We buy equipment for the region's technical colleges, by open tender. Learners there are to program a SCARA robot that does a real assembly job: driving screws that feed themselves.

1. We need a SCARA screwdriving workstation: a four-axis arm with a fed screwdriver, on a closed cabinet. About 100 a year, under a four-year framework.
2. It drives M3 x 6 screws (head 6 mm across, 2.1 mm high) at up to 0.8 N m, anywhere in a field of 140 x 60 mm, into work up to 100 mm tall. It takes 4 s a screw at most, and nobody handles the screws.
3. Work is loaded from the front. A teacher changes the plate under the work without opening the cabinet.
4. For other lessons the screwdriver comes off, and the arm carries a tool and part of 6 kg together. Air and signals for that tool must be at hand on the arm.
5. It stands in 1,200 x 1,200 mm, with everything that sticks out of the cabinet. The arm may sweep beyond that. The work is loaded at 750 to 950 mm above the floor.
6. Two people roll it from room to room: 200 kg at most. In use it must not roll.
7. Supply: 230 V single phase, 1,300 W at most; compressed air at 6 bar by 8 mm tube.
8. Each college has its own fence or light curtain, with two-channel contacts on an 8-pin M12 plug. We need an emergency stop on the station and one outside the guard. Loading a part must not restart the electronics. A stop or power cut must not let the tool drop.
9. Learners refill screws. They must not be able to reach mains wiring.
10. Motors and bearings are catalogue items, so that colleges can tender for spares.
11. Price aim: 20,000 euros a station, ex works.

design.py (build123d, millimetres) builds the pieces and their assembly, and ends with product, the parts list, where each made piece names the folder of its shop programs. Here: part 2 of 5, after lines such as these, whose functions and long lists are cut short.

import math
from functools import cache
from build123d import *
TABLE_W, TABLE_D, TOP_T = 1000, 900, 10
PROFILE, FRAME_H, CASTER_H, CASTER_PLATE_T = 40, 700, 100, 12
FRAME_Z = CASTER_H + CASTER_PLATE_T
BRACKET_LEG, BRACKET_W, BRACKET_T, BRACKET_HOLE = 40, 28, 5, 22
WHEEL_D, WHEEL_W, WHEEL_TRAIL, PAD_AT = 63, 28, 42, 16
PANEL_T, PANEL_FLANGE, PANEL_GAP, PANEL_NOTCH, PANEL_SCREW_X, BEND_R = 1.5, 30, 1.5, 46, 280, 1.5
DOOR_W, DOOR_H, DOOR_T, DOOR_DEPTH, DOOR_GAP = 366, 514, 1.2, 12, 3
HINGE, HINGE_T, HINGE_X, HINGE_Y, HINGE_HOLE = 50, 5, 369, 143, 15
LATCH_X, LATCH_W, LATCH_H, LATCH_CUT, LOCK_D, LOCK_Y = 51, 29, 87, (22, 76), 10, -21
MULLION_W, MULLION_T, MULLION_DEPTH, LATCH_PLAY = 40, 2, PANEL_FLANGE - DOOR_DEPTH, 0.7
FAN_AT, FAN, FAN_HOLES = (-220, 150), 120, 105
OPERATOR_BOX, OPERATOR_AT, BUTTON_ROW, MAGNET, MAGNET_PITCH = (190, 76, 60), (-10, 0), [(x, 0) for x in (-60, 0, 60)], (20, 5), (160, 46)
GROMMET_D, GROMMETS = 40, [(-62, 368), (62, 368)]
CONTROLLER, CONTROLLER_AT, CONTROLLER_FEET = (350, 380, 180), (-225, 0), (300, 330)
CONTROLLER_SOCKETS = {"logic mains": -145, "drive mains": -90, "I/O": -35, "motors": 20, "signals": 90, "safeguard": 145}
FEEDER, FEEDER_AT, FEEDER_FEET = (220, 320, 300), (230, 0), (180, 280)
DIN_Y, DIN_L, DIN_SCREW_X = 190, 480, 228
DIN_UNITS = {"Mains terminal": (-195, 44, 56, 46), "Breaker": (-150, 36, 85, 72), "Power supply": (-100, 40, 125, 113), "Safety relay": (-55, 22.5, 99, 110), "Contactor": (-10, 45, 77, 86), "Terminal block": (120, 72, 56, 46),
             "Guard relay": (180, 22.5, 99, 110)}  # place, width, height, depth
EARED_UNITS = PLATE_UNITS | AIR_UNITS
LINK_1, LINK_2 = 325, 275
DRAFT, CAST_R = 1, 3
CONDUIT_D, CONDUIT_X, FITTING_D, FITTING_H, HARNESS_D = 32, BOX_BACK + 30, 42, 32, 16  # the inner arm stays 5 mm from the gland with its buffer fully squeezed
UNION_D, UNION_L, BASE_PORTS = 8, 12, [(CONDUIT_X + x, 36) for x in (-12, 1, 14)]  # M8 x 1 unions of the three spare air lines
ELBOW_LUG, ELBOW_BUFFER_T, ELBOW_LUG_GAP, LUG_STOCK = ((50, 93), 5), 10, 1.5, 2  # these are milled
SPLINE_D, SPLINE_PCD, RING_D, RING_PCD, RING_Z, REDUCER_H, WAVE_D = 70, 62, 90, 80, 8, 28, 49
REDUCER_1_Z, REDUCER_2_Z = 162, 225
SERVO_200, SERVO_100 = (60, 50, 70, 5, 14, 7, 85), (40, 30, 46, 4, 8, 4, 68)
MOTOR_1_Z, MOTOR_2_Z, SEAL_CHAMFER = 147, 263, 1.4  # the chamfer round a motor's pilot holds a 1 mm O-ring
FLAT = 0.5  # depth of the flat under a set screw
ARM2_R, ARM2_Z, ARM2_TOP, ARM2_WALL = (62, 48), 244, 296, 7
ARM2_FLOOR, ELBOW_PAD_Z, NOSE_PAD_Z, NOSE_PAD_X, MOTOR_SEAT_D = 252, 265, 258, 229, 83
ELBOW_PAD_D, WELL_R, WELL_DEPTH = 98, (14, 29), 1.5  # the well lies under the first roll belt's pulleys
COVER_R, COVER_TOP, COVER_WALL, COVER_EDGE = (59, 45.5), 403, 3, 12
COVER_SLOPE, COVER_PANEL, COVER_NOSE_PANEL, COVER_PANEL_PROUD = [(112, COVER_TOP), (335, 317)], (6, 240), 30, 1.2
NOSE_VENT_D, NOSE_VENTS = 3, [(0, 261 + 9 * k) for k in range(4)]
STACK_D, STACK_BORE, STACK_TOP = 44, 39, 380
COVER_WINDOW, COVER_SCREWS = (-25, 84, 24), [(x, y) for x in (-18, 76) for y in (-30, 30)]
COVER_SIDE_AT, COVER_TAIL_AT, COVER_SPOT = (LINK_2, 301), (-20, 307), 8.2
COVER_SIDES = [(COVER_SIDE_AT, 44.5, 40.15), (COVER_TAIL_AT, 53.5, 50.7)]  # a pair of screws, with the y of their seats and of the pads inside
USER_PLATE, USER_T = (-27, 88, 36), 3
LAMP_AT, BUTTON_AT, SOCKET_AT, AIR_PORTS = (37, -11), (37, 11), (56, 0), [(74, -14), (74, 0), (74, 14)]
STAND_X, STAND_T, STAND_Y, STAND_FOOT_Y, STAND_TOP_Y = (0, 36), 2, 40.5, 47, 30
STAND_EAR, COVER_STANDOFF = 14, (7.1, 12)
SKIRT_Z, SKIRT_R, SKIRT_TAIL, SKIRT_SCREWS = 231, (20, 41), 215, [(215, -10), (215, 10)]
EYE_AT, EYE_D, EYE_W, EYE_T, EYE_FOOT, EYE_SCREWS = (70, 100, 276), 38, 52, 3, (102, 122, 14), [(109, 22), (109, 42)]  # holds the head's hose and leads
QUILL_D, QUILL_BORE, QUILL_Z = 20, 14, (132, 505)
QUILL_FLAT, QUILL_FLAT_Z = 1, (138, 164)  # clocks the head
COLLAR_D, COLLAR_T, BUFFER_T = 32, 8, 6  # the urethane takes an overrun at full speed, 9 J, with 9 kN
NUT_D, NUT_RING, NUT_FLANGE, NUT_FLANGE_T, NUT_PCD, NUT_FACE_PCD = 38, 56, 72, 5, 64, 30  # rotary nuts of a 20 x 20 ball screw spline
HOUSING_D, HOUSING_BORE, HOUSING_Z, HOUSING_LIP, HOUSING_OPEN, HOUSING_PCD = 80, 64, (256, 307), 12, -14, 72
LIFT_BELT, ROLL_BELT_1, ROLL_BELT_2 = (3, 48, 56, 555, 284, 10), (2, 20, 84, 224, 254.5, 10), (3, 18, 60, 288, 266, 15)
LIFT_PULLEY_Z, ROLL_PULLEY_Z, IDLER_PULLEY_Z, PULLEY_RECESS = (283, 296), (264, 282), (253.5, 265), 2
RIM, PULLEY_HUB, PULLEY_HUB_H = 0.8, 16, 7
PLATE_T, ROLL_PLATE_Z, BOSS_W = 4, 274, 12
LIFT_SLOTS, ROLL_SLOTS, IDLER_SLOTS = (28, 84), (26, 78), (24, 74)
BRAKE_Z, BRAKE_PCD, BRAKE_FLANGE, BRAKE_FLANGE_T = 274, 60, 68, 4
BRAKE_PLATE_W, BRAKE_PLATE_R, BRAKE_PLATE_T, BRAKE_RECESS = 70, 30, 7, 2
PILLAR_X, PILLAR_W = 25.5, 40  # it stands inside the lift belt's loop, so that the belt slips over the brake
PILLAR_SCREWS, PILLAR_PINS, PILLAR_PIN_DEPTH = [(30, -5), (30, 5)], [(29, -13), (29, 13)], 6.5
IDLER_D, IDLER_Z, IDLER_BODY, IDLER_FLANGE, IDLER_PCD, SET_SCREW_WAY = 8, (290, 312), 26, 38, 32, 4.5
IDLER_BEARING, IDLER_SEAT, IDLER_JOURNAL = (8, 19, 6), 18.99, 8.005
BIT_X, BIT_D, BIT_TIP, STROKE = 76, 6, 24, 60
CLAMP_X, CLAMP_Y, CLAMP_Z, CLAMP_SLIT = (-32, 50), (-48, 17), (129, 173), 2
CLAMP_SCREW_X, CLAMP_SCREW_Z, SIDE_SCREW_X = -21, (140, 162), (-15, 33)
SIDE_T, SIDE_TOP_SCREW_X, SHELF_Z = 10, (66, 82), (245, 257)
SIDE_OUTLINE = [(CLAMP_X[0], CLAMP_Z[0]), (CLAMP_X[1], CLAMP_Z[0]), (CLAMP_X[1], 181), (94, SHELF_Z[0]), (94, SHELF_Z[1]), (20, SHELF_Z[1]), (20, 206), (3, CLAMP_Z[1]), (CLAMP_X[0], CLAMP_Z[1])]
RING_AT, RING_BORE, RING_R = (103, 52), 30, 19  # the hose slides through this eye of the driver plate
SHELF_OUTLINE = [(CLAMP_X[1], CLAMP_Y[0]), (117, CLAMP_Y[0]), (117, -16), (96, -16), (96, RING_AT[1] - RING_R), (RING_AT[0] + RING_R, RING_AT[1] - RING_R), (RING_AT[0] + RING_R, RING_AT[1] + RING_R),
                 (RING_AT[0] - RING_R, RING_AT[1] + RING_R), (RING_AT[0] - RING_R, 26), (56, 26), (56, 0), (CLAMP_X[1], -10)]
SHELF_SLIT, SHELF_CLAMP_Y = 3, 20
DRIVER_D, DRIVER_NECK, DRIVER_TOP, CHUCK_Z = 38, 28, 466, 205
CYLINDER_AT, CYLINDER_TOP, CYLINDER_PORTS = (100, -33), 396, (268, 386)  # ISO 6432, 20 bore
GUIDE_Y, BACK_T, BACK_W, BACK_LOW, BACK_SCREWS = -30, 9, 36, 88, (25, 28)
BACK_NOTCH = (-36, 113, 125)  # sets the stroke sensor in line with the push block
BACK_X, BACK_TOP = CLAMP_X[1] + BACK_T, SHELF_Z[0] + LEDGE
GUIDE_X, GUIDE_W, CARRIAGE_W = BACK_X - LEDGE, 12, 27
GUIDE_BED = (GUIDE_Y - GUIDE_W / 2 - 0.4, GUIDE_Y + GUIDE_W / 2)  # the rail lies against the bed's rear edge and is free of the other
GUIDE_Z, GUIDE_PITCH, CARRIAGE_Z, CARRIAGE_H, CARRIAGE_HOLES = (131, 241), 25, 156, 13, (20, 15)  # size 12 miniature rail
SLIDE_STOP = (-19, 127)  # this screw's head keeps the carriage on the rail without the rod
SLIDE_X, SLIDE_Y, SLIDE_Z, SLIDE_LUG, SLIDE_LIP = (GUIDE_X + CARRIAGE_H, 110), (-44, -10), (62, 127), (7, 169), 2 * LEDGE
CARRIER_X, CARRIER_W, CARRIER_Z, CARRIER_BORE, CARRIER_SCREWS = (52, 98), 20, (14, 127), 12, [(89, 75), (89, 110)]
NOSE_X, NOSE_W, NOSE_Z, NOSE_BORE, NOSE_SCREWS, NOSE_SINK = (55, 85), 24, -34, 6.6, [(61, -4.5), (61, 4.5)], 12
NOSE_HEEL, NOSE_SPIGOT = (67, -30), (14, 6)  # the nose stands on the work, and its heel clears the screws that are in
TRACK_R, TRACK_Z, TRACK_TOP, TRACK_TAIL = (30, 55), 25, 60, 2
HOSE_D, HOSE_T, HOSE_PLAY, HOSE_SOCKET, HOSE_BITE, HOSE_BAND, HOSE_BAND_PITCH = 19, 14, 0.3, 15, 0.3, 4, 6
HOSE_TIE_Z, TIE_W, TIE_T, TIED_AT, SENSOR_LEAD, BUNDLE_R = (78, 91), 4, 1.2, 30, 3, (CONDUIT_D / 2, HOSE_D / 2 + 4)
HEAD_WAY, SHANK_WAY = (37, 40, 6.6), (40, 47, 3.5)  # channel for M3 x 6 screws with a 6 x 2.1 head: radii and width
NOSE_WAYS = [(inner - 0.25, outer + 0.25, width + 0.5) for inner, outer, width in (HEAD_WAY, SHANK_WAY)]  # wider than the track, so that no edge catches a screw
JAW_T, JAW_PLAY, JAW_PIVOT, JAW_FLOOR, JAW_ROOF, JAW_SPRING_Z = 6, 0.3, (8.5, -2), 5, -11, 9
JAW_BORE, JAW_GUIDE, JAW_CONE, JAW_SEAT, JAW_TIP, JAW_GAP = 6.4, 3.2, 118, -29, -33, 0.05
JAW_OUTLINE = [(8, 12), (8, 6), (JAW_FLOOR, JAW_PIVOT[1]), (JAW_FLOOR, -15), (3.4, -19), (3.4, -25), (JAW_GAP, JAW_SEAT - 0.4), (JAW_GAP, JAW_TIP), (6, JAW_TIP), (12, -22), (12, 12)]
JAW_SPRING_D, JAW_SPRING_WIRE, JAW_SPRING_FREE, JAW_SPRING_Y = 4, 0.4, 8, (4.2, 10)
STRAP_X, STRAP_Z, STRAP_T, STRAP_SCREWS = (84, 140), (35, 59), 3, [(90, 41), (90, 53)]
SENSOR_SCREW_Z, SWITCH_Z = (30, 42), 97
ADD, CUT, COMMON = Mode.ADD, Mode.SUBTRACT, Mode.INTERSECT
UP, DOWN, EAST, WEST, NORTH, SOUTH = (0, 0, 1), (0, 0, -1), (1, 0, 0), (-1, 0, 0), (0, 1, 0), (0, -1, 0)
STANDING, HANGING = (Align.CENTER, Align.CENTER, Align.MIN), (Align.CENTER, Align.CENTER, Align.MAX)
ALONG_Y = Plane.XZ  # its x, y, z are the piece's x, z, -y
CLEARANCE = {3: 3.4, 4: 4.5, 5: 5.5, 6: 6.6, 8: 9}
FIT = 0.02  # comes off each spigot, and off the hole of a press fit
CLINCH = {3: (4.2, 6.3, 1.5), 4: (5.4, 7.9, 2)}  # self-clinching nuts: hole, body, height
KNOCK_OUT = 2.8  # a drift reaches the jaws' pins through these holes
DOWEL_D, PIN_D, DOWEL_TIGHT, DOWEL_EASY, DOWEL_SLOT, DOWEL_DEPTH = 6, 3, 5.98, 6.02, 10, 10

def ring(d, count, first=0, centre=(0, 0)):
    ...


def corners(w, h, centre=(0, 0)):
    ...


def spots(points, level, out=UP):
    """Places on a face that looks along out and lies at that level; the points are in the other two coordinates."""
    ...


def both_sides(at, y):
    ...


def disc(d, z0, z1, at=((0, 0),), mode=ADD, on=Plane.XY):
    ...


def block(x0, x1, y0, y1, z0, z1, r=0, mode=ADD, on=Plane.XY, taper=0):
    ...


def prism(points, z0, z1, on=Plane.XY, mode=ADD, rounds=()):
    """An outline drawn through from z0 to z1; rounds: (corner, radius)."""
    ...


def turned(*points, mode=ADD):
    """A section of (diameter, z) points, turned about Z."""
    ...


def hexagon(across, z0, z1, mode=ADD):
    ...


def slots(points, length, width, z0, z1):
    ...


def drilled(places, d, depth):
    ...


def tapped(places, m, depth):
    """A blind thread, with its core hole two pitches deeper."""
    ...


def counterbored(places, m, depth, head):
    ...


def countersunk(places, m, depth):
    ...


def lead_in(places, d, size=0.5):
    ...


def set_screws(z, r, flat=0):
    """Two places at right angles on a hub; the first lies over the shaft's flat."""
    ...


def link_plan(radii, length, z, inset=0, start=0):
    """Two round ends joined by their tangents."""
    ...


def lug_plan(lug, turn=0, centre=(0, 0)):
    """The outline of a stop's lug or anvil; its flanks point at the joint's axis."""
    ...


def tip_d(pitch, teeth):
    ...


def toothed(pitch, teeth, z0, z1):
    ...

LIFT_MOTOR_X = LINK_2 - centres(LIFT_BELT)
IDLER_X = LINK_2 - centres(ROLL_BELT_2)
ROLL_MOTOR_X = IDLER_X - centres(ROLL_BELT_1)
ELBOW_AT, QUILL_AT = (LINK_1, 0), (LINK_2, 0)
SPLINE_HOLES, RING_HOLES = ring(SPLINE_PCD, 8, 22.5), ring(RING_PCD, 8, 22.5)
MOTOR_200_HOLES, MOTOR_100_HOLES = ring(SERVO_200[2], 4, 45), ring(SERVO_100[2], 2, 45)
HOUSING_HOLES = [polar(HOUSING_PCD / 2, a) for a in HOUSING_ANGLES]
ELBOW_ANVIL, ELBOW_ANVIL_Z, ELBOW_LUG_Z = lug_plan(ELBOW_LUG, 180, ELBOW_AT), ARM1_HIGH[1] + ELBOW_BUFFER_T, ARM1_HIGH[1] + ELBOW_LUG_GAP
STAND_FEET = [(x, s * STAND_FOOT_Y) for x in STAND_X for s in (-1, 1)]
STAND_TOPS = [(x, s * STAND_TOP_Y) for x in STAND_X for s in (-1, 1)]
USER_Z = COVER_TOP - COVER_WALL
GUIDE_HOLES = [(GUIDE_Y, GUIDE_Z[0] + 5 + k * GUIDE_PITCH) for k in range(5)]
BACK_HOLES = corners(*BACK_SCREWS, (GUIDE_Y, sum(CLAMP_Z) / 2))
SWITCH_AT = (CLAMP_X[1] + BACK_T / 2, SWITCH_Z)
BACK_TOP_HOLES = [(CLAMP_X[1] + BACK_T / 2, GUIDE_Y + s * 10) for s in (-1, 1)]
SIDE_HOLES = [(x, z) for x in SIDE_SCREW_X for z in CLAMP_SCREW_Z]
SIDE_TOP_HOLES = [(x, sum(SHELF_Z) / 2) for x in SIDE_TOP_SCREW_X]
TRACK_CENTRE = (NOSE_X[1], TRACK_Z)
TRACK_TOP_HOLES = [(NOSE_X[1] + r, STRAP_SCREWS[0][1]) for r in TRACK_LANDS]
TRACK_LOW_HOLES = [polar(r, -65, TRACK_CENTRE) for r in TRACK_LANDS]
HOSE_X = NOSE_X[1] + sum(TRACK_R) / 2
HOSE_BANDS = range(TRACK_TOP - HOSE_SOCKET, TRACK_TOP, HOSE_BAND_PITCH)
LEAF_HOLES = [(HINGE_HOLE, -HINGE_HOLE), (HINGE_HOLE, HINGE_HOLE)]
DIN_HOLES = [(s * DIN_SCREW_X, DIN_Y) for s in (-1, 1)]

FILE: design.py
PLATE_BOSSES = [(corners(*LIFT_SLOTS, (LIFT_MOTOR_X, 0)), ARM2_TOP), (corners(*ROLL_SLOTS, (ROLL_MOTOR_X, 0)), ROLL_PLATE_Z), (corners(*IDLER_SLOTS, (IDLER_X, 0)), ARM2_TOP), (STAND_FEET, ARM2_TOP)]
NUT_HOLES = ring(NUT_PCD, 6)


def outer_arm_casting(stock=0):
    """An open tray with pads and bosses; stock stands on the faces that are machined."""
    lean = math.tan(math.radians(DRAFT))
    with BuildPart() as room:
        extrude(link_plan(ARM2_R, LINK_2, ARM2_FLOOR, ARM2_WALL), amount=60, taper=-DRAFT)
        block(-80, STAND_X[1], -80, 80, ARM2_FLOOR - 1, ELBOW_PAD_Z, mode=CUT, taper=2)
        turned((0, ARM2_FLOOR - 1), (ELBOW_PAD_D + 1, ARM2_FLOOR - 1), (ELBOW_PAD_D, ELBOW_PAD_Z), (0, ELBOW_PAD_Z), mode=CUT)
        block(NOSE_PAD_X, LINK_2 + 80, -80, 80, ARM2_FLOOR - 1, NOSE_PAD_Z, mode=CUT, taper=2)
        fillet(room.edges().group_by(Axis.Z)[0], CAST_R)
        fillet(room.faces().filter_by(Plane.XY).sort_by_distance((0, 0, ELBOW_PAD_Z))[0].edges().filter_by(lambda edge: edge.center().X < STAND_X[1] - 2), CAST_R)
        extrude(link_plan(WELL_R, IDLER_X - ROLL_MOTOR_X, ARM2_FLOOR - WELL_DEPTH, start=ROLL_MOTOR_X), amount=WELL_DEPTH, taper=-45)
        for points, top in PLATE_BOSSES:
            for x, y in points:
                half = BOSS_W / 2 + (top - ARM2_FLOOR) * lean
                block(x - half, x + half, y - math.copysign(5.5, y), math.copysign(80, y), ARM2_FLOOR - 1, top + stock, 5, CUT, taper=DRAFT)
    with BuildPart() as tray:
        extrude(link_plan(ARM2_R, LINK_2, ARM2_Z - stock, -stock * lean), amount=ARM2_TOP - ARM2_Z + 2 * stock, taper=DRAFT)
        add(room.part, mode=CUT)
    return tray.part


def make_outer_arm():
    ring_top, at_quill = REDUCER_2_Z + REDUCER_H, lambda points: [(x + LINK_2, y) for x, y in points]
    with BuildPart() as arm:
        add(outer_arm_casting())
        # elbow: flexspline below, motor above
        disc(RING_D, ARM2_Z, ring_top, mode=CUT)
        lead_in(spots([(0, 0)], ARM2_Z, DOWN), RING_D)
        disc(SERVO_200[1], ring_top, MOTOR_2_Z, mode=CUT)
        disc(MOTOR_SEAT_D, MOTOR_2_Z, ELBOW_PAD_Z, mode=CUT)
        lead_in(spots([(0, 0)], MOTOR_2_Z), SERVO_200[1], SEAL_CHAMFER)
        counterbored(spots(RING_HOLES, ELBOW_PAD_Z), 4, ELBOW_PAD_Z - ring_top, 6.5)
        drilled(spots(MOTOR_200_HOLES, MOTOR_2_Z), 5, MOTOR_2_Z - ring_top)
        prism(lug_plan(ELBOW_LUG), ELBOW_LUG_Z, ARM2_Z)
        # nose: spline nut below, nut housing above
        disc(NUT_RING, ARM2_Z, NOSE_PAD_Z, [QUILL_AT], CUT)
        lead_in(spots([QUILL_AT], ARM2_Z, DOWN), NUT_RING)
        disc(HOUSING_D, HOUSING_Z[0], NOSE_PAD_Z, [QUILL_AT], CUT)
        drilled(spots(at_quill(NUT_HOLES), ARM2_Z, DOWN), 4, HOUSING_Z[0] - ARM2_Z)
        counterbored(spots(at_quill(HOUSING_HOLES), ARM2_Z, DOWN), 4, HOUSING_Z[0] - ARM2_Z, 4.5)
        disc(3, ARM2_Z, ARM2_FLOOR, SKIRT_SCREWS, CUT)
        disc(4, ARM2_Z, ARM2_FLOOR, EYE_SCREWS, CUT)
        drilled(spots(NOSE_VENTS, LINK_2 + ARM2_R[1], EAST), NOSE_VENT_D, ARM2_WALL + 0.5)
        for points, top in PLATE_BOSSES:
            tapped(spots(points, top), 4, 9)
    return arm.part


def cover_side(drop):
    """Trims to the side view: a level top that slopes to the nose."""
    (x0, z0), (x1, z1) = COVER_SLOPE
    prism([(-80, 200), (x1, 200), (x1, z1 - drop), (x0, z0 - drop), (-80, z0 - drop)], -100, 100, ALONG_Y, COMMON, [((x0, z0 - drop), 120)])


def cover_body(inset):
    with BuildPart() as body:
        extrude(link_plan(COVER_R, LINK_2, ARM2_TOP, inset), amount=COVER_TOP - ARM2_TOP + 5, taper=DRAFT)
        cover_side(inset)
        crown = [face for face in body.faces() if face.normal_at().Z > 0.8]
        fillet([edge for face in crown for edge in face.edges() if sum(edge in other.edges() for other in crown) == 1], COVER_EDGE - inset)
    return body.part


def cover_outside():
    with BuildPart() as body:
        # raised panels on both sides and on the nose
        extrude(link_plan(COVER_R, LINK_2, ARM2_TOP, -COVER_PANEL_PROUD), amount=COVER_TOP - ARM2_TOP, taper=DRAFT)
        cover_side(COVER_EDGE + 3)
        block(-80, COVER_PANEL[0], -80, 80, ARM2_TOP, COVER_TOP, mode=CUT)
        for side in (-1, 1):
            block(COVER_PANEL[1], LINK_2 + 80, side * COVER_NOSE_PANEL, side * 80, ARM2_TOP, COVER_TOP, mode=CUT)
        add(cover_body(0))
        stack(STACK_D)
    return body.part


def stack(d, mode=ADD):
    """The chimney round the quill; d is its diameter at the top."""
    low = ARM2_TOP + 20
    with Locations((LINK_2, 0, low)):
        Cone(d / 2 + (STACK_TOP - low) * math.tan(math.radians(DRAFT / 2)), d / 2, STACK_TOP - low, align=STANDING, mode=mode)


def make_arm_cover():
    with BuildPart() as room:
        add(cover_body(COVER_WALL))
        for (x, _), _, pad in COVER_SIDES:  # ribs that bear on the nut housing and on the stands' standoffs
            for side in (-1, 1):
                block(x - 5, x + 5, side * pad, side * 80, ARM2_TOP, COVER_TOP, mode=CUT, taper=-DRAFT / 2)
    with BuildPart() as cover:
        add(cover_outside())
        add(room.part, mode=CUT)
        stack(STACK_BORE, CUT)
        block(*COVER_WINDOW[:2], -COVER_WINDOW[2], COVER_WINDOW[2], USER_Z - 1, COVER_TOP, 8, CUT)
        drilled(spots(COVER_SCREWS, COVER_TOP), CLEARANCE[3], COVER_WALL)
        for at, seat, _ in COVER_SIDES:
            drilled(both_sides(at, seat + 5), COVER_SPOT, 5)
            disc(CLEARANCE[4], -seat, seat, [at], CUT, ALONG_Y)
    return cover.part


def make_nut_cover():
    with BuildPart() as skirt:
        extrude(link_plan(SKIRT_R, LINK_2 - SKIRT_TAIL, SKIRT_Z, start=SKIRT_TAIL), amount=ARM2_Z - SKIRT_Z)
        fillet(skirt.edges().group_by(Axis.Z)[0], 3)
        extrude(link_plan(SKIRT_R, LINK_2 - SKIRT_TAIL, SKIRT_Z + 2.5, 2.5, SKIRT_TAIL), amount=ARM2_Z - SKIRT_Z, mode=CUT)
        disc(11, SKIRT_Z + 1, ARM2_Z, SKIRT_SCREWS)
        disc(NUT_D + 2, SKIRT_Z, ARM2_Z, [QUILL_AT], CUT)
        counterbored(spots(SKIRT_SCREWS, SKIRT_Z, DOWN), 3, ARM2_Z - SKIRT_Z, 7)
    return skirt.part


def make_hose_guide():
    (x, y, z), low, bend = EYE_AT, ARM2_Z - EYE_T, 2 * EYE_T
    with BuildPart() as guide:
        prism([(x, low), (EYE_FOOT[1], low), (EYE_FOOT[1], ARM2_Z), (x + EYE_T, ARM2_Z), (x + EYE_T, z), (x, z)], -y - EYE_W / 2, EYE_W / 2 - y, ALONG_Y, rounds=[((x, low), bend), ((x + EYE_T, ARM2_Z), EYE_T)])
        block(*EYE_FOOT, y, low, ARM2_Z, 2)
        disc(EYE_W, x, x + EYE_T, [(y, z)], on=Plane.YZ)
        disc(EYE_D, x, x + EYE_T, [(y, z)], CUT, Plane.YZ)
        disc(CLEARANCE[4], low, ARM2_Z, EYE_SCREWS, CUT)
    return guide.part


SOCKET_CUT, SOCKET_SCREWS = (11, 27), [(SOCKET_AT[0], s * 16.65) for s in (-1, 1)]  # 15-pin D-sub, shell size A


def make_connector_plate():
    with BuildPart() as plate:
        block(*USER_PLATE[:2], -USER_PLATE[2], USER_PLATE[2], 0, USER_T, 10)
        disc(CONDUIT_D + 0.5, 0, USER_T, mode=CUT)
        disc(12, 0, USER_T, [LAMP_AT, BUTTON_AT], CUT)
        disc(UNION_D, 0, USER_T, AIR_PORTS, CUT)
        disc(3, 0, USER_T, COVER_SCREWS + SOCKET_SCREWS, CUT)
        block(SOCKET_AT[0] - SOCKET_CUT[0] / 2, SOCKET_AT[0] + SOCKET_CUT[0] / 2, -SOCKET_CUT[1] / 2, SOCKET_CUT[1] / 2, 0, USER_T, 2, CUT)
        countersunk(spots(STAND_TOPS, USER_T), 3, USER_T)
    return plate.part


STAND_H = USER_Z - USER_T - ARM2_TOP


def make_plate_stand():  # a Z of sheet: its foot folds outward, its top inward
    length, bend = STAND_X[1] - STAND_X[0] + 14, BEND_R + STAND_T
    inner = STAND_Y - STAND_T
    with BuildPart() as stand:
        prism([(inner, 0), (STAND_FOOT_Y + 5.5, 0), (STAND_FOOT_Y + 5.5, STAND_T), (STAND_Y, STAND_T), (STAND_Y, STAND_H), (STAND_TOP_Y - 5, STAND_H), (STAND_TOP_Y - 5, STAND_H - STAND_T), (inner, STAND_H - STAND_T)],
              -length / 2, length / 2, Plane.YZ, rounds=[((inner, 0), bend), ((STAND_Y, STAND_T), BEND_R), ((STAND_Y, STAND_H), bend), ((inner, STAND_H - STAND_T), BEND_R)])
        ends = [x - sum(STAND_X) / 2 for x in STAND_X]
        disc(CLEARANCE[4], 0, STAND_T, [(x, STAND_FOOT_Y) for x in ends], CUT)
        disc(CLINCH[3][0], STAND_H - STAND_T, STAND_H, [(x, STAND_TOP_Y) for x in ends], CUT)
        x, z = COVER_TAIL_AT[0] - sum(STAND_X) / 2, COVER_TAIL_AT[1] - ARM2_TOP  # an ear for the cover's rear screw
        block(x - STAND_EAR / 2, 0, z - STAND_EAR / 2, z + STAND_EAR / 2, -STAND_Y, -inner, 3, on=ALONG_Y)
        disc(COVER_STANDOFF[0], -STAND_Y, -inner, [(x, z)], CUT, ALONG_Y)
    return stand.part


def make_near_plate_stand():
    return mirror(make_plate_stand(), Plane.XZ)


HOUSING_SECTION = [(HOUSING_BORE, HOUSING_Z[0]), (HOUSING_D - 1, HOUSING_Z[0]), (HOUSING_D - FIT, HOUSING_Z[0] + 0.5), (HOUSING_D - FIT, HOUSING_Z[1]), (NUT_RING + 1, HOUSING_Z[1]), (NUT_RING, HOUSING_Z[1] - 0.5),
                   (NUT_RING, HOUSING_Z[1] - HOUSING_LIP), (HOUSING_BORE, HOUSING_Z[1] - HOUSING_LIP)]


def make_nut_housing():
    low, high = HOUSING_Z
    with BuildPart() as housing:
        turned(*HOUSING_SECTION)
        block(-HOUSING_D, HOUSING_OPEN, -HOUSING_D, HOUSING_D, low, high - HOUSING_LIP, mode=CUT)  # the belts come in here
        tapped(spots(HOUSING_HOLES, low, DOWN), 4, 10.5)
        tapped(spots(NUT_HOLES, high), 4, 8.5)
        tapped(both_sides((0, COVER_SIDE_AT[1]), HOUSING_D / 2), 4, 8)
    return housing.part


def nut_pulley(belt, heights):
    """Recessed at z = 0 to centre on its nut."""
    high = heights[1] - heights[0]
    with BuildPart() as pulley:
        toothed(belt[0], belt[2], 0, high)
        turned((0, 0), (NUT_D + 1, 0), (NUT_D, 0.5), (NUT_D, PULLEY_RECESS), (QUILL_D + 2, PULLEY_RECESS), (QUILL_D + 2, high), (0, high), mode=CUT)
        counterbored(spots(ring(NUT_FACE_PCD, 6), high), 3, high, high - PULLEY_RECESS - 6)
    return pulley.part


def make_lift_pulley():
    return nut_pulley(LIFT_BELT, LIFT_PULLEY_Z)


def make_roll_pulley():
    return nut_pulley(ROLL_BELT_2, ROLL_PULLEY_Z)


IDLER_PULLEY_T, IDLER_PULLEY_R = IDLER_PULLEY_Z[1] - IDLER_PULLEY_Z[0], tip_d(ROLL_BELT_1[0], ROLL_BELT_1[2]) / 2


def make_idler_pulley():
    with BuildPart() as pulley:
        toothed(ROLL_BELT_1[0], ROLL_BELT_1[2], 0, IDLER_PULLEY_T)
        disc(IDLER_D, 0, IDLER_PULLEY_T, mode=CUT)
        lead_in(spots([(0, 0)], IDLER_PULLEY_T), IDLER_D)
        screw = set_screws(IDLER_PULLEY_T / 2, IDLER_PULLEY_R)
        drilled(screw, SET_SCREW_WAY, IDLER_PULLEY_R - IDLER_D / 2 - 11)
        drilled(screw, 4, IDLER_PULLEY_R)
    return pulley.part


IDLER_SHAFT_SECTION = [(0, IDLER_PULLEY_Z[0]), (IDLER_D - 1, IDLER_PULLEY_Z[0]), (IDLER_D - 0.01, IDLER_PULLEY_Z[0] + 0.5), (IDLER_D - 0.01, IDLER_Z[0] - 0.5), (IDLER_JOURNAL, IDLER_Z[0]),
                       (IDLER_JOURNAL, IDLER_Z[1]), (11, IDLER_Z[1]), (11, IDLER_Z[1] + 2), (0, IDLER_Z[1] + 2)]
IDLER_FLATS, FLAT_W = (sum(IDLER_PULLEY_Z) / 2, IDLER_Z[0] - 1 - PULLEY_HUB_H / 2), 6


def make_idler_shaft():
    with BuildPart() as shaft:
        turned(*IDLER_SHAFT_SECTION)
        for z in IDLER_FLATS:
            block(IDLER_D / 2 - FLAT, IDLER_D, -IDLER_D, IDLER_D, z - FLAT_W / 2, z + FLAT_W / 2, mode=CUT)
    return shaft.part


IDLER_FLANGE_Z = ARM2_TOP + PLATE_T
IDLER_HOUSING_SECTION = [(IDLER_BEARING[1] + 0.6, IDLER_Z[0]), (IDLER_BODY - 1, IDLER_Z[0]), (IDLER_BODY, IDLER_Z[0] + 0.5), (IDLER_BODY, IDLER_FLANGE_Z), (IDLER_FLANGE, IDLER_FLANGE_Z), (IDLER_FLANGE, IDLER_FLANGE_Z + 4),
                         (IDLER_BODY - 1, IDLER_FLANGE_Z + 4), (IDLER_BODY - 1, IDLER_Z[1]), (IDLER_BEARING[1] + 0.6, IDLER_Z[1]), (IDLER_SEAT, IDLER_Z[1] - 0.3), (IDLER_SEAT, IDLER_Z[1] - IDLER_BEARING[2]),
                         (17, IDLER_Z[1] - IDLER_BEARING[2]), (17, IDLER_Z[0] + IDLER_BEARING[2]), (IDLER_SEAT, IDLER_Z[0] + IDLER_BEARING[2]), (IDLER_SEAT, IDLER_Z[0] + 0.3)]


def make_idler_housing():
    with BuildPart() as housing:
        turned(*IDLER_HOUSING_SECTION)
        drilled(spots(ring(IDLER_PCD, 3, 90), IDLER_FLANGE_Z + 4), CLEARANCE[3], 4)
    return housing.part


def tension_plate(pattern, front, centre_hole):
    """A plate that slides on four slots to tension its belt."""
    block(-pattern[0] / 2 - 9, front, -pattern[1] / 2 - 6.5, pattern[1] / 2 + 6.5, 0, PLATE_T, 4)
    slots(corners(*pattern), 8.5, CLEARANCE[4], 0, PLATE_T)
    disc(centre_hole, 0, PLATE_T, mode=CUT)


BRAKE_HOLES, PILLAR_H, CUT_PLAY = ring(BRAKE_PCD, 3, 60), ARM2_TOP - BRAKE_Z, 0.3


def make_lift_plate():
    with BuildPart() as plate:
        tension_plate(LIFT_SLOTS, BRAKE_PCD / 2 + 6, SERVO_100[1])
        lead_in(spots([(0, 0)], PLATE_T), SERVO_100[1])
        disc(4, 0, PLATE_T, MOTOR_100_HOLES, CUT)
        disc(CLEARANCE[4], 0, PLATE_T, PILLAR_SCREWS, CUT)
        disc(PIN_D + FIT, 0, PLATE_T, PILLAR_PINS, CUT)
    return plate.part


def make_brake_plate():
    half = BRAKE_PLATE_W / 2
    with BuildPart() as plate:
        block(-half, half, -half, half, 0, PILLAR_H, BRAKE_PLATE_R)
        block(PILLAR_X, BRAKE_PLATE_W, -PILLAR_W / 2, PILLAR_W / 2, 0, PILLAR_H, mode=COMMON)
        block(-half, half, -half, half, -BRAKE_RECESS, BRAKE_PLATE_T, BRAKE_PLATE_R)
        disc(BRAKE_FLANGE, -BRAKE_RECESS, 0, mode=CUT)
        lead_in(spots([(0, 0)], -BRAKE_RECESS, DOWN), BRAKE_FLANGE, 0.3)
        disc(PULLEY_HUB + 4, 0, BRAKE_PLATE_T, mode=CUT)
        disc(4, 0, BRAKE_PLATE_T, BRAKE_HOLES, CUT)
        tapped(spots(PILLAR_SCREWS, PILLAR_H), 4, 9.5)
        drilled(spots(PILLAR_PINS, PILLAR_H), PIN_D - FIT, PILLAR_PIN_DEPTH + 0.5)
    return plate.part


def make_roll_plate():
    with BuildPart() as plate:
        tension_plate(ROLL_SLOTS, ROLL_SLOTS[0] / 2 + 9, SERVO_100[1] + CUT_PLAY)
        disc(4, 0, PLATE_T, MOTOR_100_HOLES, CUT)
    return plate.part


def make_idler_plate():
    with BuildPart() as plate:
        tension_plate(IDLER_SLOTS, IDLER_SLOTS[0] / 2 + 9, IDLER_BODY + CUT_PLAY)
        disc(3, 0, PLATE_T, ring(IDLER_PCD, 3, 90), CUT)
    return plate.part


COLLAR_SECTION = [(QUILL_D + 0.6, 0), (COLLAR_D - 1, 0), (COLLAR_D, 0.5), (COLLAR_D, COLLAR_T - 0.5), (COLLAR_D - 1, COLLAR_T), (QUILL_D + 0.6, COLLAR_T), (QUILL_D, COLLAR_T - 0.3), (QUILL_D, 0.3)]
COLLAR_SCREWS = set_screws(COLLAR_T / 2, COLLAR_D / 2)


def make_stop_collar():
    with BuildPart() as collar:
        turned(*COLLAR_SECTION)
        drilled(COLLAR_SCREWS, 4, COLLAR_D / 2 - 6)
    return collar.part


def make_quill_buffer():
    with BuildPart() as buffer:
        disc(COLLAR_D, 0, BUFFER_T)
        disc(QUILL_D + 0.2, 0, BUFFER_T, mode=CUT)
    return buffer.part


# ================================================================ screwdriver head
CLAMP_SCREWS = [(CLAMP_SCREW_X, z) for z in CLAMP_SCREW_Z]
FLAT_SCREW = spots([(0, sum(QUILL_FLAT_Z) / 2)], CLAMP_Y[1], NORTH)


def make_quill_clamp():
    with BuildPart() as clamp:
        block(*CLAMP_X, *CLAMP_Y, *CLAMP_Z)
        disc(QUILL_D, QUILL_Z[0], CLAMP_Z[1], mode=CUT)  # the quill's end seats on this floor
        disc(QUILL_BORE, *CLAMP_Z, mode=CUT)
        drilled(FLAT_SCREW, 5, CLAMP_Y[1])
        lead_in(spots([(0, 0)], CLAMP_Z[1]), QUILL_D)
        block(CLAMP_X[0], 0, -CLAMP_SLIT / 2, CLAMP_SLIT / 2, *CLAMP_Z, mode=CUT)
        counterbored(spots(CLAMP_SCREWS, CLAMP_Y[1], NORTH), 5, CLAMP_Y[1], 5.5)
        tapped(spots(CLAMP_SCREWS, -CLAMP_SLIT / 2, NORTH), 5, 10)
        tapped(spots(SIDE_HOLES, CLAMP_Y[0], SOUTH), 5, 13.5)
        tapped(spots(BACK_HOLES, CLAMP_X[1], EAST), 4, 9.5)
    return clamp.part


def make_side_plate():
    face = CLAMP_Y[0] - SIDE_T
    with BuildPart() as plate:
        prism(SIDE_OUTLINE, -CLAMP_Y[0], -face, ALONG_Y, rounds=[(SIDE_OUTLINE[k], 8) for k in (2, 6, 7)])
        counterbored(spots(SIDE_HOLES, face, SOUTH), 5, SIDE_T, 5.5)
        counterbored(spots(SIDE_TOP_HOLES, face, SOUTH), 4, SIDE_T, 4.5)
    return plate.part


def make_rail_plate():
    (notch, low, high), front, rear = BACK_NOTCH, GUIDE_Y - BACK_W / 2, GUIDE_Y + BACK_W / 2
    with BuildPart() as plate:
        prism([(notch, BACK_LOW), (rear, BACK_LOW), (rear, BACK_TOP), (front, BACK_TOP), (front, high), (notch, low)], CLAMP_X[1], BACK_X, Plane.YZ, rounds=[((notch, low), 8)])
        block(*GUIDE_BED, high, BACK_TOP + 10, GUIDE_X, BACK_X, 5, CUT, Plane.YZ)
        countersunk(spots(BACK_HOLES, BACK_X, EAST), 4, BACK_T)
        drilled(spots(GUIDE_HOLES, GUIDE_X, EAST), 3, BACK_T)
        drilled(spots([SLIDE_STOP], BACK_X, EAST), 4, BACK_T)
        tapped(spots(BACK_TOP_HOLES, BACK_TOP), 4, 10)
        tapped(spots([SWITCH_AT], notch, SOUTH), 3, 7)
    return plate.part


SHELF_CLAMP = (SHELF_CLAMP_Y, sum(SHELF_Z) / 2)

def make_driver_plate():
    with BuildPart() as plate:
        prism(SHELF_OUTLINE, *SHELF_Z, rounds=[(SHELF_OUTLINE[k], r) for k, r in ((2, 3), (3, 6), (4, 6), (5, RING_R - 1), (6, RING_R - 1), (7, RING_R - 1), (8, 6), (10, 8))])
        block(CLAMP_X[1], BACK_X, CLAMP_Y[0], 30, SHELF_Z[0], BACK_TOP, mode=CUT)
        disc(RING_BORE, *SHELF_Z, [RING_AT], CUT)
        lead_in(spots([RING_AT], SHELF_Z[1]) + spots([RING_AT], SHELF_Z[0], DOWN), RING_BORE, 1)
        disc(DRIVER_NECK, *SHELF_Z, [(BIT_X, 0)], CUT)
        lead_in(spots([(BIT_X, 0)], SHELF_Z[1]), DRIVER_NECK)
        block(BIT_X - SHELF_SLIT / 2, BIT_X + SHELF_SLIT / 2, 0, SHELF_OUTLINE[9][1], *SHELF_Z, mode=CUT)
        disc(22, *SHELF_Z, [CYLINDER_AT], CUT)  # M22 x 1.5
        drilled(spots([SHELF_CLAMP], SHELF_OUTLINE[4][0], EAST), CLEARANCE[4], SHELF_OUTLINE[4][0] - BIT_X)
        tapped(spots([SHELF_CLAMP], BIT_X - SHELF_SLIT / 2, EAST), 4, 10.5)
        tapped(spots(SIDE_TOP_HOLES, CLAMP_Y[0], SOUTH), 4, 12)
        drilled(spots(BACK_TOP_HOLES, SHELF_Z[1]), CLEARANCE[4], SHELF_Z[1] - SHELF_Z[0])
    return plate.part


CARRIAGE_SCREWS = corners(*CARRIAGE_HOLES, (GUIDE_Y, CARRIAGE_Z))
SLIDE_OUTLINE = [(SLIDE_X[0], SLIDE_Z[0]), (SLIDE_X[1], SLIDE_Z[0]), (SLIDE_X[1], SLIDE_Z[1]), (SLIDE_X[0] + SLIDE_LUG[0], SLIDE_Z[1]), (SLIDE_X[0] + SLIDE_LUG[0], SLIDE_LUG[1]), (SLIDE_X[0], SLIDE_LUG[1])]


def make_push_block():
    with BuildPart() as slide:
        prism(SLIDE_OUTLINE, -SLIDE_Y[1], -SLIDE_Y[0], ALONG_Y, rounds=[(SLIDE_OUTLINE[3], 8)])
        block(SLIDE_X[0] - SLIDE_LIP, SLIDE_X[0], GUIDE_Y + CARRIAGE_W / 2, SLIDE_Y[1], SLIDE_Z[0], SLIDE_LUG[1])
        block(CARRIER_X[1], SLIDE_X[1], SLIDE_Y[1], SLIDE_Y[1] + SLIDE_LIP, *SLIDE_Z)
        drilled(spots(CARRIAGE_SCREWS, SLIDE_X[0] + SLIDE_LUG[0], EAST), CLEARANCE[3], SLIDE_LUG[0])
        counterbored(spots(CARRIER_SCREWS, SLIDE_Y[0], SOUTH), 4, SLIDE_Y[1] - SLIDE_Y[0], 14)
        tapped(spots([CYLINDER_AT], SLIDE_Z[1]), 8, 14)
    return slide.part


def make_nose_carrier():
    half = CARRIER_W / 2
    with BuildPart() as carrier:
        block(*CARRIER_X, -half, half, *CARRIER_Z)
        disc(CARRIER_BORE, *CARRIER_Z, [(BIT_X, 0)], CUT)
        drilled(spots([(BIT_X, 0)], CARRIER_Z[0], DOWN), NOSE_SPIGOT[0], NOSE_SPIGOT[1] + 0.5)
        lead_in(spots([(BIT_X, 0)], CARRIER_Z[0], DOWN), NOSE_SPIGOT[0])
        tapped(spots(CARRIER_SCREWS + STRAP_SCREWS, -half, SOUTH), 4, 12)
        tapped(spots(NOSE_SCREWS, CARRIER_Z[0], DOWN), 4, 9.5)
        tapped(spots([(0, z) for z in SENSOR_SCREW_Z], CARRIER_X[0], WEST), 3, 7.5)
    return carrier.part


JAW_PINS = [(s * JAW_PIVOT[0], JAW_PIVOT[1]) for s in (-1, 1)]
JAW_SLOT = (BIT_X - (JAW_T + JAW_PLAY) / 2, BIT_X + (JAW_T + JAW_PLAY) / 2)


def make_nosepiece():
    half, top, end = NOSE_W / 2, CARRIER_Z[0], CARRIER_Z[0] + NOSE_SPIGOT[1]
    with BuildPart() as nose:
        block(*NOSE_X, -half, half, NOSE_Z, top)
        disc(NOSE_SPIGOT[0] - FIT, top, end, [(BIT_X, 0)])
        disc(NOSE_BORE, NOSE_Z, end, [(BIT_X, 0)], CUT)
        lead_in(spots([(BIT_X, 0)], end), NOSE_BORE, 1)
        block(NOSE_X[0], NOSE_HEEL[0], -half, half, NOSE_Z, NOSE_HEEL[1], mode=CUT)
        counterbored(spots(NOSE_SCREWS, NOSE_HEEL[1], DOWN), 4, top - NOSE_HEEL[1], NOSE_SINK)
        block(NOSE_X[1] - TRACK_TAIL, NOSE_X[1], -half, half, TRACK_Z - TRACK_R[1] - FIT, TRACK_Z - TRACK_R[0] + FIT, mode=CUT)  # locates both halves of the track
        block(*JAW_SLOT, -half, half, NOSE_Z, JAW_ROOF, mode=CUT)
        for side in (-1, 1):
            block(*JAW_SLOT, side * JAW_FLOOR, side * half, JAW_ROOF, end, mode=CUT)
            drilled(spots([(BIT_X, JAW_SPRING_Z)], side * JAW_FLOOR, (0, side, 0)), JAW_SPRING_D + 0.2, JAW_FLOOR - JAW_SPRING_Y[0])
        for inner, outer, width in NOSE_WAYS:
            block(BIT_X, NOSE_X[1], -width / 2, width / 2, TRACK_Z - outer, TRACK_Z - inner, mode=CUT)
        drilled(spots(JAW_PINS, NOSE_X[1], EAST), PIN_D - FIT, 17)
        drilled(spots(JAW_PINS, NOSE_X[0], WEST), KNOCK_OUT, NOSE_X[1] - NOSE_X[0] - 17)
    return nose.part


def jaw_blank():
    with BuildPart() as blank:
        prism(JAW_OUTLINE, -JAW_T / 2, JAW_T / 2, Plane.YZ, rounds=[(JAW_OUTLINE[1], 3), (JAW_OUTLINE[3], 3), (JAW_OUTLINE[5], 4)])
    return blank.part


def make_nose_jaw():
    throat = JAW_SEAT - (JAW_BORE - JAW_GUIDE) / 2 / math.tan(math.radians(JAW_CONE / 2))
    with BuildPart() as jaw:
        add(jaw_blank())
        turned((0, JAW_TIP), (JAW_GUIDE, JAW_TIP), (JAW_GUIDE, throat), (JAW_BORE, JAW_SEAT), (JAW_BORE, JAW_ROOF), (0, JAW_ROOF), mode=CUT)
        disc(3.1, -JAW_T / 2, JAW_T / 2, [JAW_PIVOT], CUT, Plane.YZ)
        drilled(spots([(0, JAW_SPRING_Z)], JAW_OUTLINE[0][0], SOUTH), JAW_SPRING_D + 0.2, JAW_SPRING_Y[1] - JAW_OUTLINE[0][0])
    return jaw.part


def make_jaw_spring():
    with BuildPart() as spring:
        disc(JAW_SPRING_D, 0, JAW_SPRING_Y[1] - JAW_SPRING_Y[0])
        disc(JAW_SPRING_D - 2 * JAW_SPRING_WIRE, 0, JAW_SPRING_Y[1] - JAW_SPRING_Y[0], mode=CUT)
    return spring.part


def track_band(inner, outer, y0, y1, mode=ADD):
    """Down from the hose and round a quarter turn into the nose."""
    with BuildSketch(ALONG_Y.offset(-y0)) as band:
        with Locations(TRACK_CENTRE):
            Circle(outer)
            Circle(inner, mode=CUT)
            Rectangle(outer, outer, align=(Align.MIN, Align.MAX), mode=COMMON)
        with Locations((NOSE_X[1] + inner, TRACK_Z)):
            Rectangle(outer - inner, TRACK_TOP - TRACK_Z, align=Align.MIN)
        with Locations((NOSE_X[1], TRACK_Z - inner)):
            Rectangle(TRACK_TAIL, outer - inner, align=Align.MAX)
    extrude(band.sketch, amount=y1 - y0, dir=NORTH, mode=mode)


def track_half(side, hole):
    with BuildPart() as half:
        track_band(*TRACK_R, 0, side * CARRIER_W / 2)
        for inner, outer, width in (HEAD_WAY, SHANK_WAY):
            track_band(inner, outer, 0, side * width / 2, CUT)
        ribs, depth = HOSE_D / 2 - HOSE_BITE, -side * (HOSE_T + HOSE_PLAY) / 2
        block(HOSE_X - ribs, HOSE_X + ribs, HOSE_BANDS[0], TRACK_TOP + 10, 0, depth, 1.5, CUT, ALONG_Y)
        for z in HOSE_BANDS:
            block(HOSE_X - HOSE_D / 2, HOSE_X + HOSE_D / 2, z, z + HOSE_BAND, 0, depth, 1.5, CUT, ALONG_Y)
        disc(hole, -CARRIER_W / 2, CARRIER_W / 2, TRACK_TOP_HOLES + TRACK_LOW_HOLES, CUT, ALONG_Y)
    return half.part


def make_front_track():
    return track_half(-1, CLEARANCE[3])


def make_rear_track():
    return track_half(1, 3)


def make_track_strap():
    with BuildPart() as strap:
        block(*STRAP_X, *STRAP_Z, 0, STRAP_T, 2)
        disc(CLEARANCE[4], 0, STRAP_T, STRAP_SCREWS, CUT)
        disc(CLEARANCE[3], 0, STRAP_T, TRACK_TOP_HOLES, CUT)
    return strap.part


# ================================================================ bought parts, to their outside sizes
CAP_HEAD = {3: (5.5, 2.5), 4: (7, 3), 5: (8.5, 4), 6: (10, 5), 8: (13, 6), 10: (16, 8)}  # diameter, key


@cache
def make_screw(name):
    standard, size = name.split()[:2]
    m, length = (float(v) for v in size[1:].split("x"))
    head, key = CAP_HEAD[m]
    tip = [(0, -length), (0.8 * m, -length), (m, 0.1 * m - length)]
    with BuildPart() as screw:
        if standard == "ISO4762":
            turned(*tip, (m, 0), (head, 0), (head, 0.9 * m), (head - 0.2 * m, m), (0, m))
            hexagon(key, 0.45 * m, m, CUT)
        elif standard == "ISO7380":
            turned(*tip, (m, 0), (1.9 * m, 0), (1.9 * m, 0.08 * m), (1.5 * m, 0.35 * m), (0.8 * m, 0.55 * m), (0, 0.55 * m))
            hexagon(0.62 * m, 0.2 * m, m, CUT)
        elif standard == "ISO10642":
            turned(*tip, (m, -0.62 * m), (2.24 * m, 0), (0, 0))
            hexagon(0.62 * m, -0.44 * m, 0, CUT)
        else:
            turned(*tip, (m, 0), (0, 0))
            hexagon(m / 2, -0.45 * m, 0, CUT)
    return screw.part


@cache
def make_ring(bore, outside, high):
    with BuildPart() as washer:
        disc(outside, 0, high)
        disc(bore, 0, high, mode=CUT)
    return washer.part


@cache
def make_nut(m, across, high):
    with BuildPart() as nut:
        hexagon(across, 0, high)
        disc(m, 0, high, mode=CUT)
    return nut.part


def make_dowel(d, length):
    with BuildPart() as pin:
        turned((0, 0), (0.8 * d, 0), (d, 0.1 * d), (d, length - 0.1 * d), (0.8 * d, length), (0, length))
    return pin.part


def make_diamond_pin():  # its head is relieved along x, toward the round dowel
    with BuildPart() as pin:
        add(make_dowel(DOWEL_D, 16))
        for turn in (0, 180):
            prism([(0.8, 2.9), (2.2, 0), (0.8, -2.9), (4, -2.9), (4, 2.9)], 8, 16, Plane.XY.rotated((0, 0, turn)), CUT)
    return pin.part


def make_o_ring(bore, cord):
    with BuildPart() as seal:
        Torus((bore + cord) / 2, cord / 2)
    return seal.part


@cache
def make_slot_nut(m):  # for the 8 mm slot; z = 0 is the profile's face
    with BuildPart() as nut:
        prism([(3.95, -1), (-3.95, -1), (-3.95, -4), (-8, -4), (-8, -7), (-5, -10), (5, -10), (8, -7), (8, -4), (3.95, -4)] if m < 8 else [(-8, -4), (-8, -7), (-5, -11), (5, -11), (8, -7), (8, -4)], -9, 9, Plane.YZ)
        disc(m, -12, 0, mode=CUT)
    return nut.part


BRACKET_SCREWS = spots([(BRACKET_HOLE, 0)], BRACKET_T, NORTH) + spots([(BRACKET_HOLE, 0)], BRACKET_T, EAST)


def make_corner_bracket():
    half = BRACKET_W / 2
    with BuildPart() as bracket:
        prism([(0, 0), (BRACKET_LEG, 0), (BRACKET_LEG, BRACKET_T), (BRACKET_T, BRACKET_LEG), (0, BRACKET_LEG)], -half, half)
        block(BRACKET_T, BRACKET_LEG, BRACKET_T, BRACKET_LEG, 3 - half, half - 3, mode=CUT)
        drilled(BRACKET_SCREWS, 8.5, BRACKET_T)
    return bracket.part


def make_caster_stem():
    with BuildPart() as stem:
        turned((0, 84), (24, 84), (24, 88), (16, 88), (16, 94), (70, 94), (70, CASTER_H), (12, CASTER_H), (12, FRAME_Z), (0, FRAME_Z))
    return stem.part


WHEEL_AT = (-WHEEL_TRAIL, WHEEL_D / 2)


def make_caster_body():
    with BuildPart() as body:
        turned((0, 14), (80, 14), (86, 18), (86, 48), (80, 82), (72, 93.95), (0, 93.95))
        prism([(0, 14), (0, 84), (-34, 84), (-56, 52), (-58, 26), (-46, 16)], -WHEEL_W / 2 - 8, WHEEL_W / 2 + 8, ALONG_Y, rounds=[((-58, 26), 10), ((-56, 52), 20)])
        disc(WHEEL_D + 4, -WHEEL_W / 2 - 0.1, WHEEL_W / 2 + 0.1, [WHEEL_AT], CUT, ALONG_Y)
        disc(10, -WHEEL_W / 2 - 10, WHEEL_W / 2 + 10, [WHEEL_AT], on=ALONG_Y)
        block(-14, 34, 44, 70, -50, 50, 3, CUT, ALONG_Y)  # windows of the thumb wheel
        disc(52, 44, 70, [(PAD_AT - 4, 0)], CUT)
        disc(48, 14, 30, [(PAD_AT, 0)], CUT)
        disc(12, 30, 44, [(PAD_AT - 4, 0)], CUT)
        turned((0, 83.95), (24.1, 83.95), (24.1, 88.05), (16.05, 88.05), (16.05, 94), (0, 94), mode=CUT)
    return body.part


def make_caster_wheel():
    with BuildPart() as wheel:
        disc(WHEEL_D, -WHEEL_W / 2, WHEEL_W / 2)
        fillet(wheel.edges().filter_by(GeomType.CIRCLE), 5)
        disc(10.05, -WHEEL_W / 2, WHEEL_W / 2, mode=CUT)
    return wheel.part


def make_caster_thumb_wheel():
    with BuildPart() as wheel:
        disc(50, 58, 70)
        disc(7, 58, 70, ring(52, 12), CUT)
        disc(12, 58, 70, mode=CUT)
    return wheel.part


def make_caster_foot():
    with BuildPart() as foot:
        disc(46, 12, 30, [(4, 0)])
        disc(12, 30, 70)
        disc(44, 44.1, 58)
    return foot.part


def hinge_leaf(side, knuckles):
    """z = 0 is the hinge's back; its pin lies along y, HINGE_T in front."""
    with BuildPart() as leaf:
        block(side * (HINGE_T + 0.2), side * HINGE / 2, -HINGE / 2, HINGE / 2, -HINGE_T, 0, 2)
        for y0, y1 in knuckles:
            disc(2 * HINGE_T - 0.4, -y1, -y0, [(0, -HINGE_T)], on=ALONG_Y)
            block(0, side * (HINGE_T + 3), y0, y1, -HINGE_T, -0.5)
        disc(4 if side > 0 else 4.05, -HINGE / 2, HINGE / 2, [(0, -HINGE_T)], ADD if side > 0 else CUT, ALONG_Y)
        countersunk(spots([(side * x, y) for x, y in LEAF_HOLES], -HINGE_T, DOWN), 5, HINGE_T)
    return leaf.part


def make_fixed_leaf():
    return hinge_leaf(1, [(-HINGE / 2, -12), (12, HINGE / 2)])


def make_door_leaf():
    return hinge_leaf(-1, [(-11.9, 11.9)])


CAM_Z = DOOR_DEPTH + MULLION_DEPTH + LATCH_PLAY


def make_latch_body():
    w, h = (v / 2 - 0.1 for v in LATCH_CUT)
    with BuildPart() as body:
        block(-LATCH_W / 2, LATCH_W / 2, -LATCH_H / 2, LATCH_H / 2, -3, 0, 3)
        chamfer(body.edges().group_by(Axis.Z)[0], 1)
        block(-w, w, -h, h, 0, DOOR_T - 0.2, 2)
        block(-10, 10, -31, 31, -3, -1.5, 2, CUT)
        disc(14, -3, 0)
        disc(20, 0, CAM_Z - 0.1)
        disc(10.05, -3, CAM_Z, mode=CUT)
    return body.part


def make_latch_lever():  # turns as it lies, without popping out first
    with BuildPart() as lever:
        block(-7, 7, -27, 27, -6, -3.05, 2)
        block(-5, 5, 19, 24, -6, -5, 1, CUT)
        disc(LOCK_D, -6, -3, [(0, LOCK_Y)], CUT)
        disc(10, -3.05, CAM_Z)
        block(-3.5, 3.5, -3.5, 3.5, CAM_Z, CAM_Z + 2.9)
        disc(4, CAM_Z - 6, CAM_Z + 3, mode=CUT)
    return lever.part


def make_latch_lock():
    with BuildPart() as lock:
        disc(LOCK_D, -7, -3.05, [(0, LOCK_Y)])
        block(-3, 3, LOCK_Y - 0.6, LOCK_Y + 0.6, -7, -4, mode=CUT)
    return lock.part


def make_latch_cam():
    with BuildPart() as cam:
        block(-42, 9, -9, 9, CAM_Z, CAM_Z + 3, 6)
        block(-3.6, 3.6, -3.6, 3.6, CAM_Z, CAM_Z + 3, mode=CUT)
    return cam.part


def make_grommet():
    with BuildPart() as grommet:
        turned((GROMMET_D - 5, 2), (GROMMET_D + 6, 2), (GROMMET_D + 6, 0), (GROMMET_D + 0.2, 0), (GROMMET_D + 0.2, -TOP_T), (GROMMET_D - 5, -TOP_T))
    return grommet.part


def make_guide_bush():
    with BuildPart() as bush:
        turned((EYE_D - 4, 1.5), (EYE_D + 4, 1.5), (EYE_D + 4, 0), (EYE_D + 0.2, 0), (EYE_D + 0.2, -EYE_T - 3), (EYE_D - 4, -EYE_T - 3))
    return bush.part


def make_eye_bush():
    high = SHELF_Z[1] - SHELF_Z[0]
    with BuildPart() as bush:
        turned((RING_BORE - 1, 1), (RING_BORE + 4, 1), (RING_BORE + 4, 0), (RING_BORE + 0.1, 0), (RING_BORE + 0.1, -high), (RING_BORE - 1, -high), (RING_BORE - 3, 2 - high), (RING_BORE - 3, -1))
    return bush.part


def make_earth_lug():
    with BuildPart() as lug:
        disc(9, 0, 0.8)
        block(-2, 2, -10, 0, 0, 0.8)
        disc(4, 8, 16, [(0, 2)], on=ALONG_Y)
        disc(4.3, 0, 0.8, mode=CUT)
    return lug.part


def make_weld_stud():  # ISO 13918 PT
    with BuildPart() as stud:
        turned((0, 0), (5.5, 0), (5.5, 1), (4, 1), (4, 8), (0, 8))
    return stud.part


def make_clinch_nut(m):
    hole, body, high = CLINCH[m]
    with BuildPart() as nut:
        turned((m, -0.9), (hole, -0.9), (hole, 0), (body, 0), (body, high), (m, high))
    return nut.part


def make_robot_controller():
    w, d, h = CONTROLLER
    with BuildPart() as case:
        block(-w / 2, w / 2, -d / 2, d / 2, 0, h, 4)
        for x in CONTROLLER_SOCKETS.values():
            block(x - 22, x + 22, d / 2, d / 2 + 25, 110, 140, 3)
        for k in range(8):
            block(-140, 0, -d / 2, 3 - d / 2, 40 + 14 * k, 46 + 14 * k, mode=CUT)
        drilled(spots(corners(*CONTROLLER_FEET), 0, DOWN), 5, 12)
    return case.part


def make_screw_feeder():
    w, d, h = FEEDER
    with BuildPart() as case:
        block(-w / 2, w / 2, -d / 2, d / 2, 0, h, 8)
        prism([(15 - d / 2, h), (20, h), (20, h - 110), (-50, h - 110)], 15 - w / 2, w / 2 - 15, Plane.YZ, CUT)  # hopper
        block(-25, 25, 85, 135, h, h + 30, 4)  # escapement
        drilled(spots(corners(*FEEDER_FEET), 0, DOWN), 5, 12)
    return case.part


def make_din_rail():  # EN 60715 top hat, 35 x 7.5
    half = [(13.5, 0), (13.5, 6.5), (17.5, 6.5), (17.5, 7.5), (12.5, 7.5), (12.5, 1)]
    with BuildPart() as hat:
        prism(half + [(-y, z) for y, z in reversed(half)], -DIN_L / 2, DIN_L / 2, Plane.YZ)
        disc(CLEARANCE[4], 0, 1, [(x, 0) for x, _ in DIN_HOLES], CUT)
    return hat.part


def make_din_unit(name):
    _, w, h, depth = DIN_UNITS[name]
    with BuildPart() as unit:
        block(-w / 2, w / 2, -h / 2, h / 2, 4.5, 0.75 * depth)
        block(-w / 2, w / 2, -22, 22, 4.5, depth)
        block(-w, w, -17.5, 17.5, 6.5, 7.5, mode=CUT)
        block(-w, w, -15.5, 15.5, 4, 6.5, mode=CUT)
    return unit.part


def make_plate_unit(name):
    w, h, depth = EARED_UNITS[name][1]
    with BuildPart() as unit:
        block(-w / 2, w / 2, -h / 2, h / 2, 0, depth, 4)
        block(-12, 12, -h / 2 - 14, h / 2 + 14, 0, 2, 3)
        disc(CLEARANCE[4], 0, 2, [(0, s * (h / 2 + 7)) for s in (-1, 1)], CUT)
    return unit.part


def make_fan():
    with BuildPart() as fan:
        block(-FAN / 2, FAN / 2, -FAN / 2, FAN / 2, 0, 25, 6)
        disc(FAN - 5, 0, 25, mode=CUT)
        disc(42, 2, 25)
        for turn in range(0, 360, 90):
            block(0, FAN / 2 - 1, -2, 2, 22, 25, on=Plane.XY.rotated((0, 0, turn + 45)))
        for turn in range(0, 360, 72):
            prism([(-13, 4), (-11, 4), (13, 19), (11, 19)], 14, 53, Plane.YZ.rotated((0, 0, turn)))
        disc(4, 0, 10, corners(FAN_HOLES, FAN_HOLES), CUT)
    return fan.part


def fitting(thread, length, *body, bore=0):
    """A panel part: a thread below z = 0, and a turned body above it."""
    with BuildPart() as part:
        turned((bore, -length), (thread, -length), (thread, 0), *body, (bore, body[-1][1]))
    return part.part


def make_stop_button():
    return fitting(22, 40, (30, 0), (30, 12), (20, 12), (20, 20), (40, 20), (40, 27), (30, 32))


def make_start_button():
    return fitting(22, 40, (29, 0), (29, 10), (23, 10), (23, 12))


def make_main_switch():
    with BuildPart() as switch:
        add(fitting(22, 50, (64, 0), (64, 12), (44, 12), (44, 20)))
        block(-5, 5, -24, 24, 20, 34, 3)
        disc(8, -5, 5, [(12, 27)], CUT, Plane.YZ)  # for a padlock
    return switch.part


def make_operator_box():
    w, d, h = OPERATOR_BOX
    with BuildPart() as box:
        block(-w / 2, w / 2, -d / 2, d / 2, 0, h, 8)
        drilled(spots(BUTTON_ROW, h), 22, 40)
    return box.part


def make_box_magnet():
    with BuildPart() as magnet:
        disc(MAGNET[0], 0, MAGNET[1])
    return magnet.part


def make_guard_socket():
    return fitting(16, 14, (20, 0), (20, 4), (15, 4), (15, 14))


def make_tie(radii, apart):
    """A cable tie round two lines, the first on its axis."""
    with BuildPart() as tie:
        extrude(link_plan(radii, apart, -TIE_W / 2, -TIE_T), amount=TIE_W)
        block(-radii[0] - 4, -radii[0], -2, 2, -TIE_W / 2 - 1, TIE_W / 2 + 1)
        extrude(link_plan(radii, apart, -TIE_W), amount=2 * TIE_W, mode=CUT)
    return tie.part


def make_cable_gland():
    return fitting(16, 8, (21.9, 0), (21.9, 3.5), (15.2, 3.5), (15.2, 5.5), (21.2, 5.5), (21.2, 20), (16, 25), bore=8)


def make_air_inlet():
    return fitting(16, 20, (20, 0), (20, 6), (15, 6), (15, 16), bore=8)


def make_conduit_fitting():
    return fitting(CONDUIT_D, 14, (FITTING_D - 2, 0), (FITTING_D - 2, 7), (37, 7), (37, 10), (FITTING_D, 10), (FITTING_D, FITTING_H - 5), (CONDUIT_D + 4, FITTING_H), bore=HARNESS_D)


def make_lamp():
    return fitting(12, 20, (16, 0), (16, 3), (14, 3), (14, 10), (8, 14))


def make_brake_button():
    return fitting(12, 20, (15, 0), (15, 4), (9, 4), (9, 9))


def make_air_fitting():
    return fitting(UNION_D, UNION_L, (10, 0), (10, 9), (8, 9), (8, 11), (10, 11), (10, 12), bore=4)


def make_user_socket():
    with BuildPart() as socket:
        block(-6.25, 6.25, -19.6, 19.6, 0, 1, 1)
        block(-4, 4, -12.3, 12.3, 1, 10, 2)
        block(-5.3, 5.3, -13.3, 13.3, -9, 0, 2)
        disc(3.2, 0, 1, [(0, y) for _, y in SOCKET_SCREWS], CUT)
    return socket.part
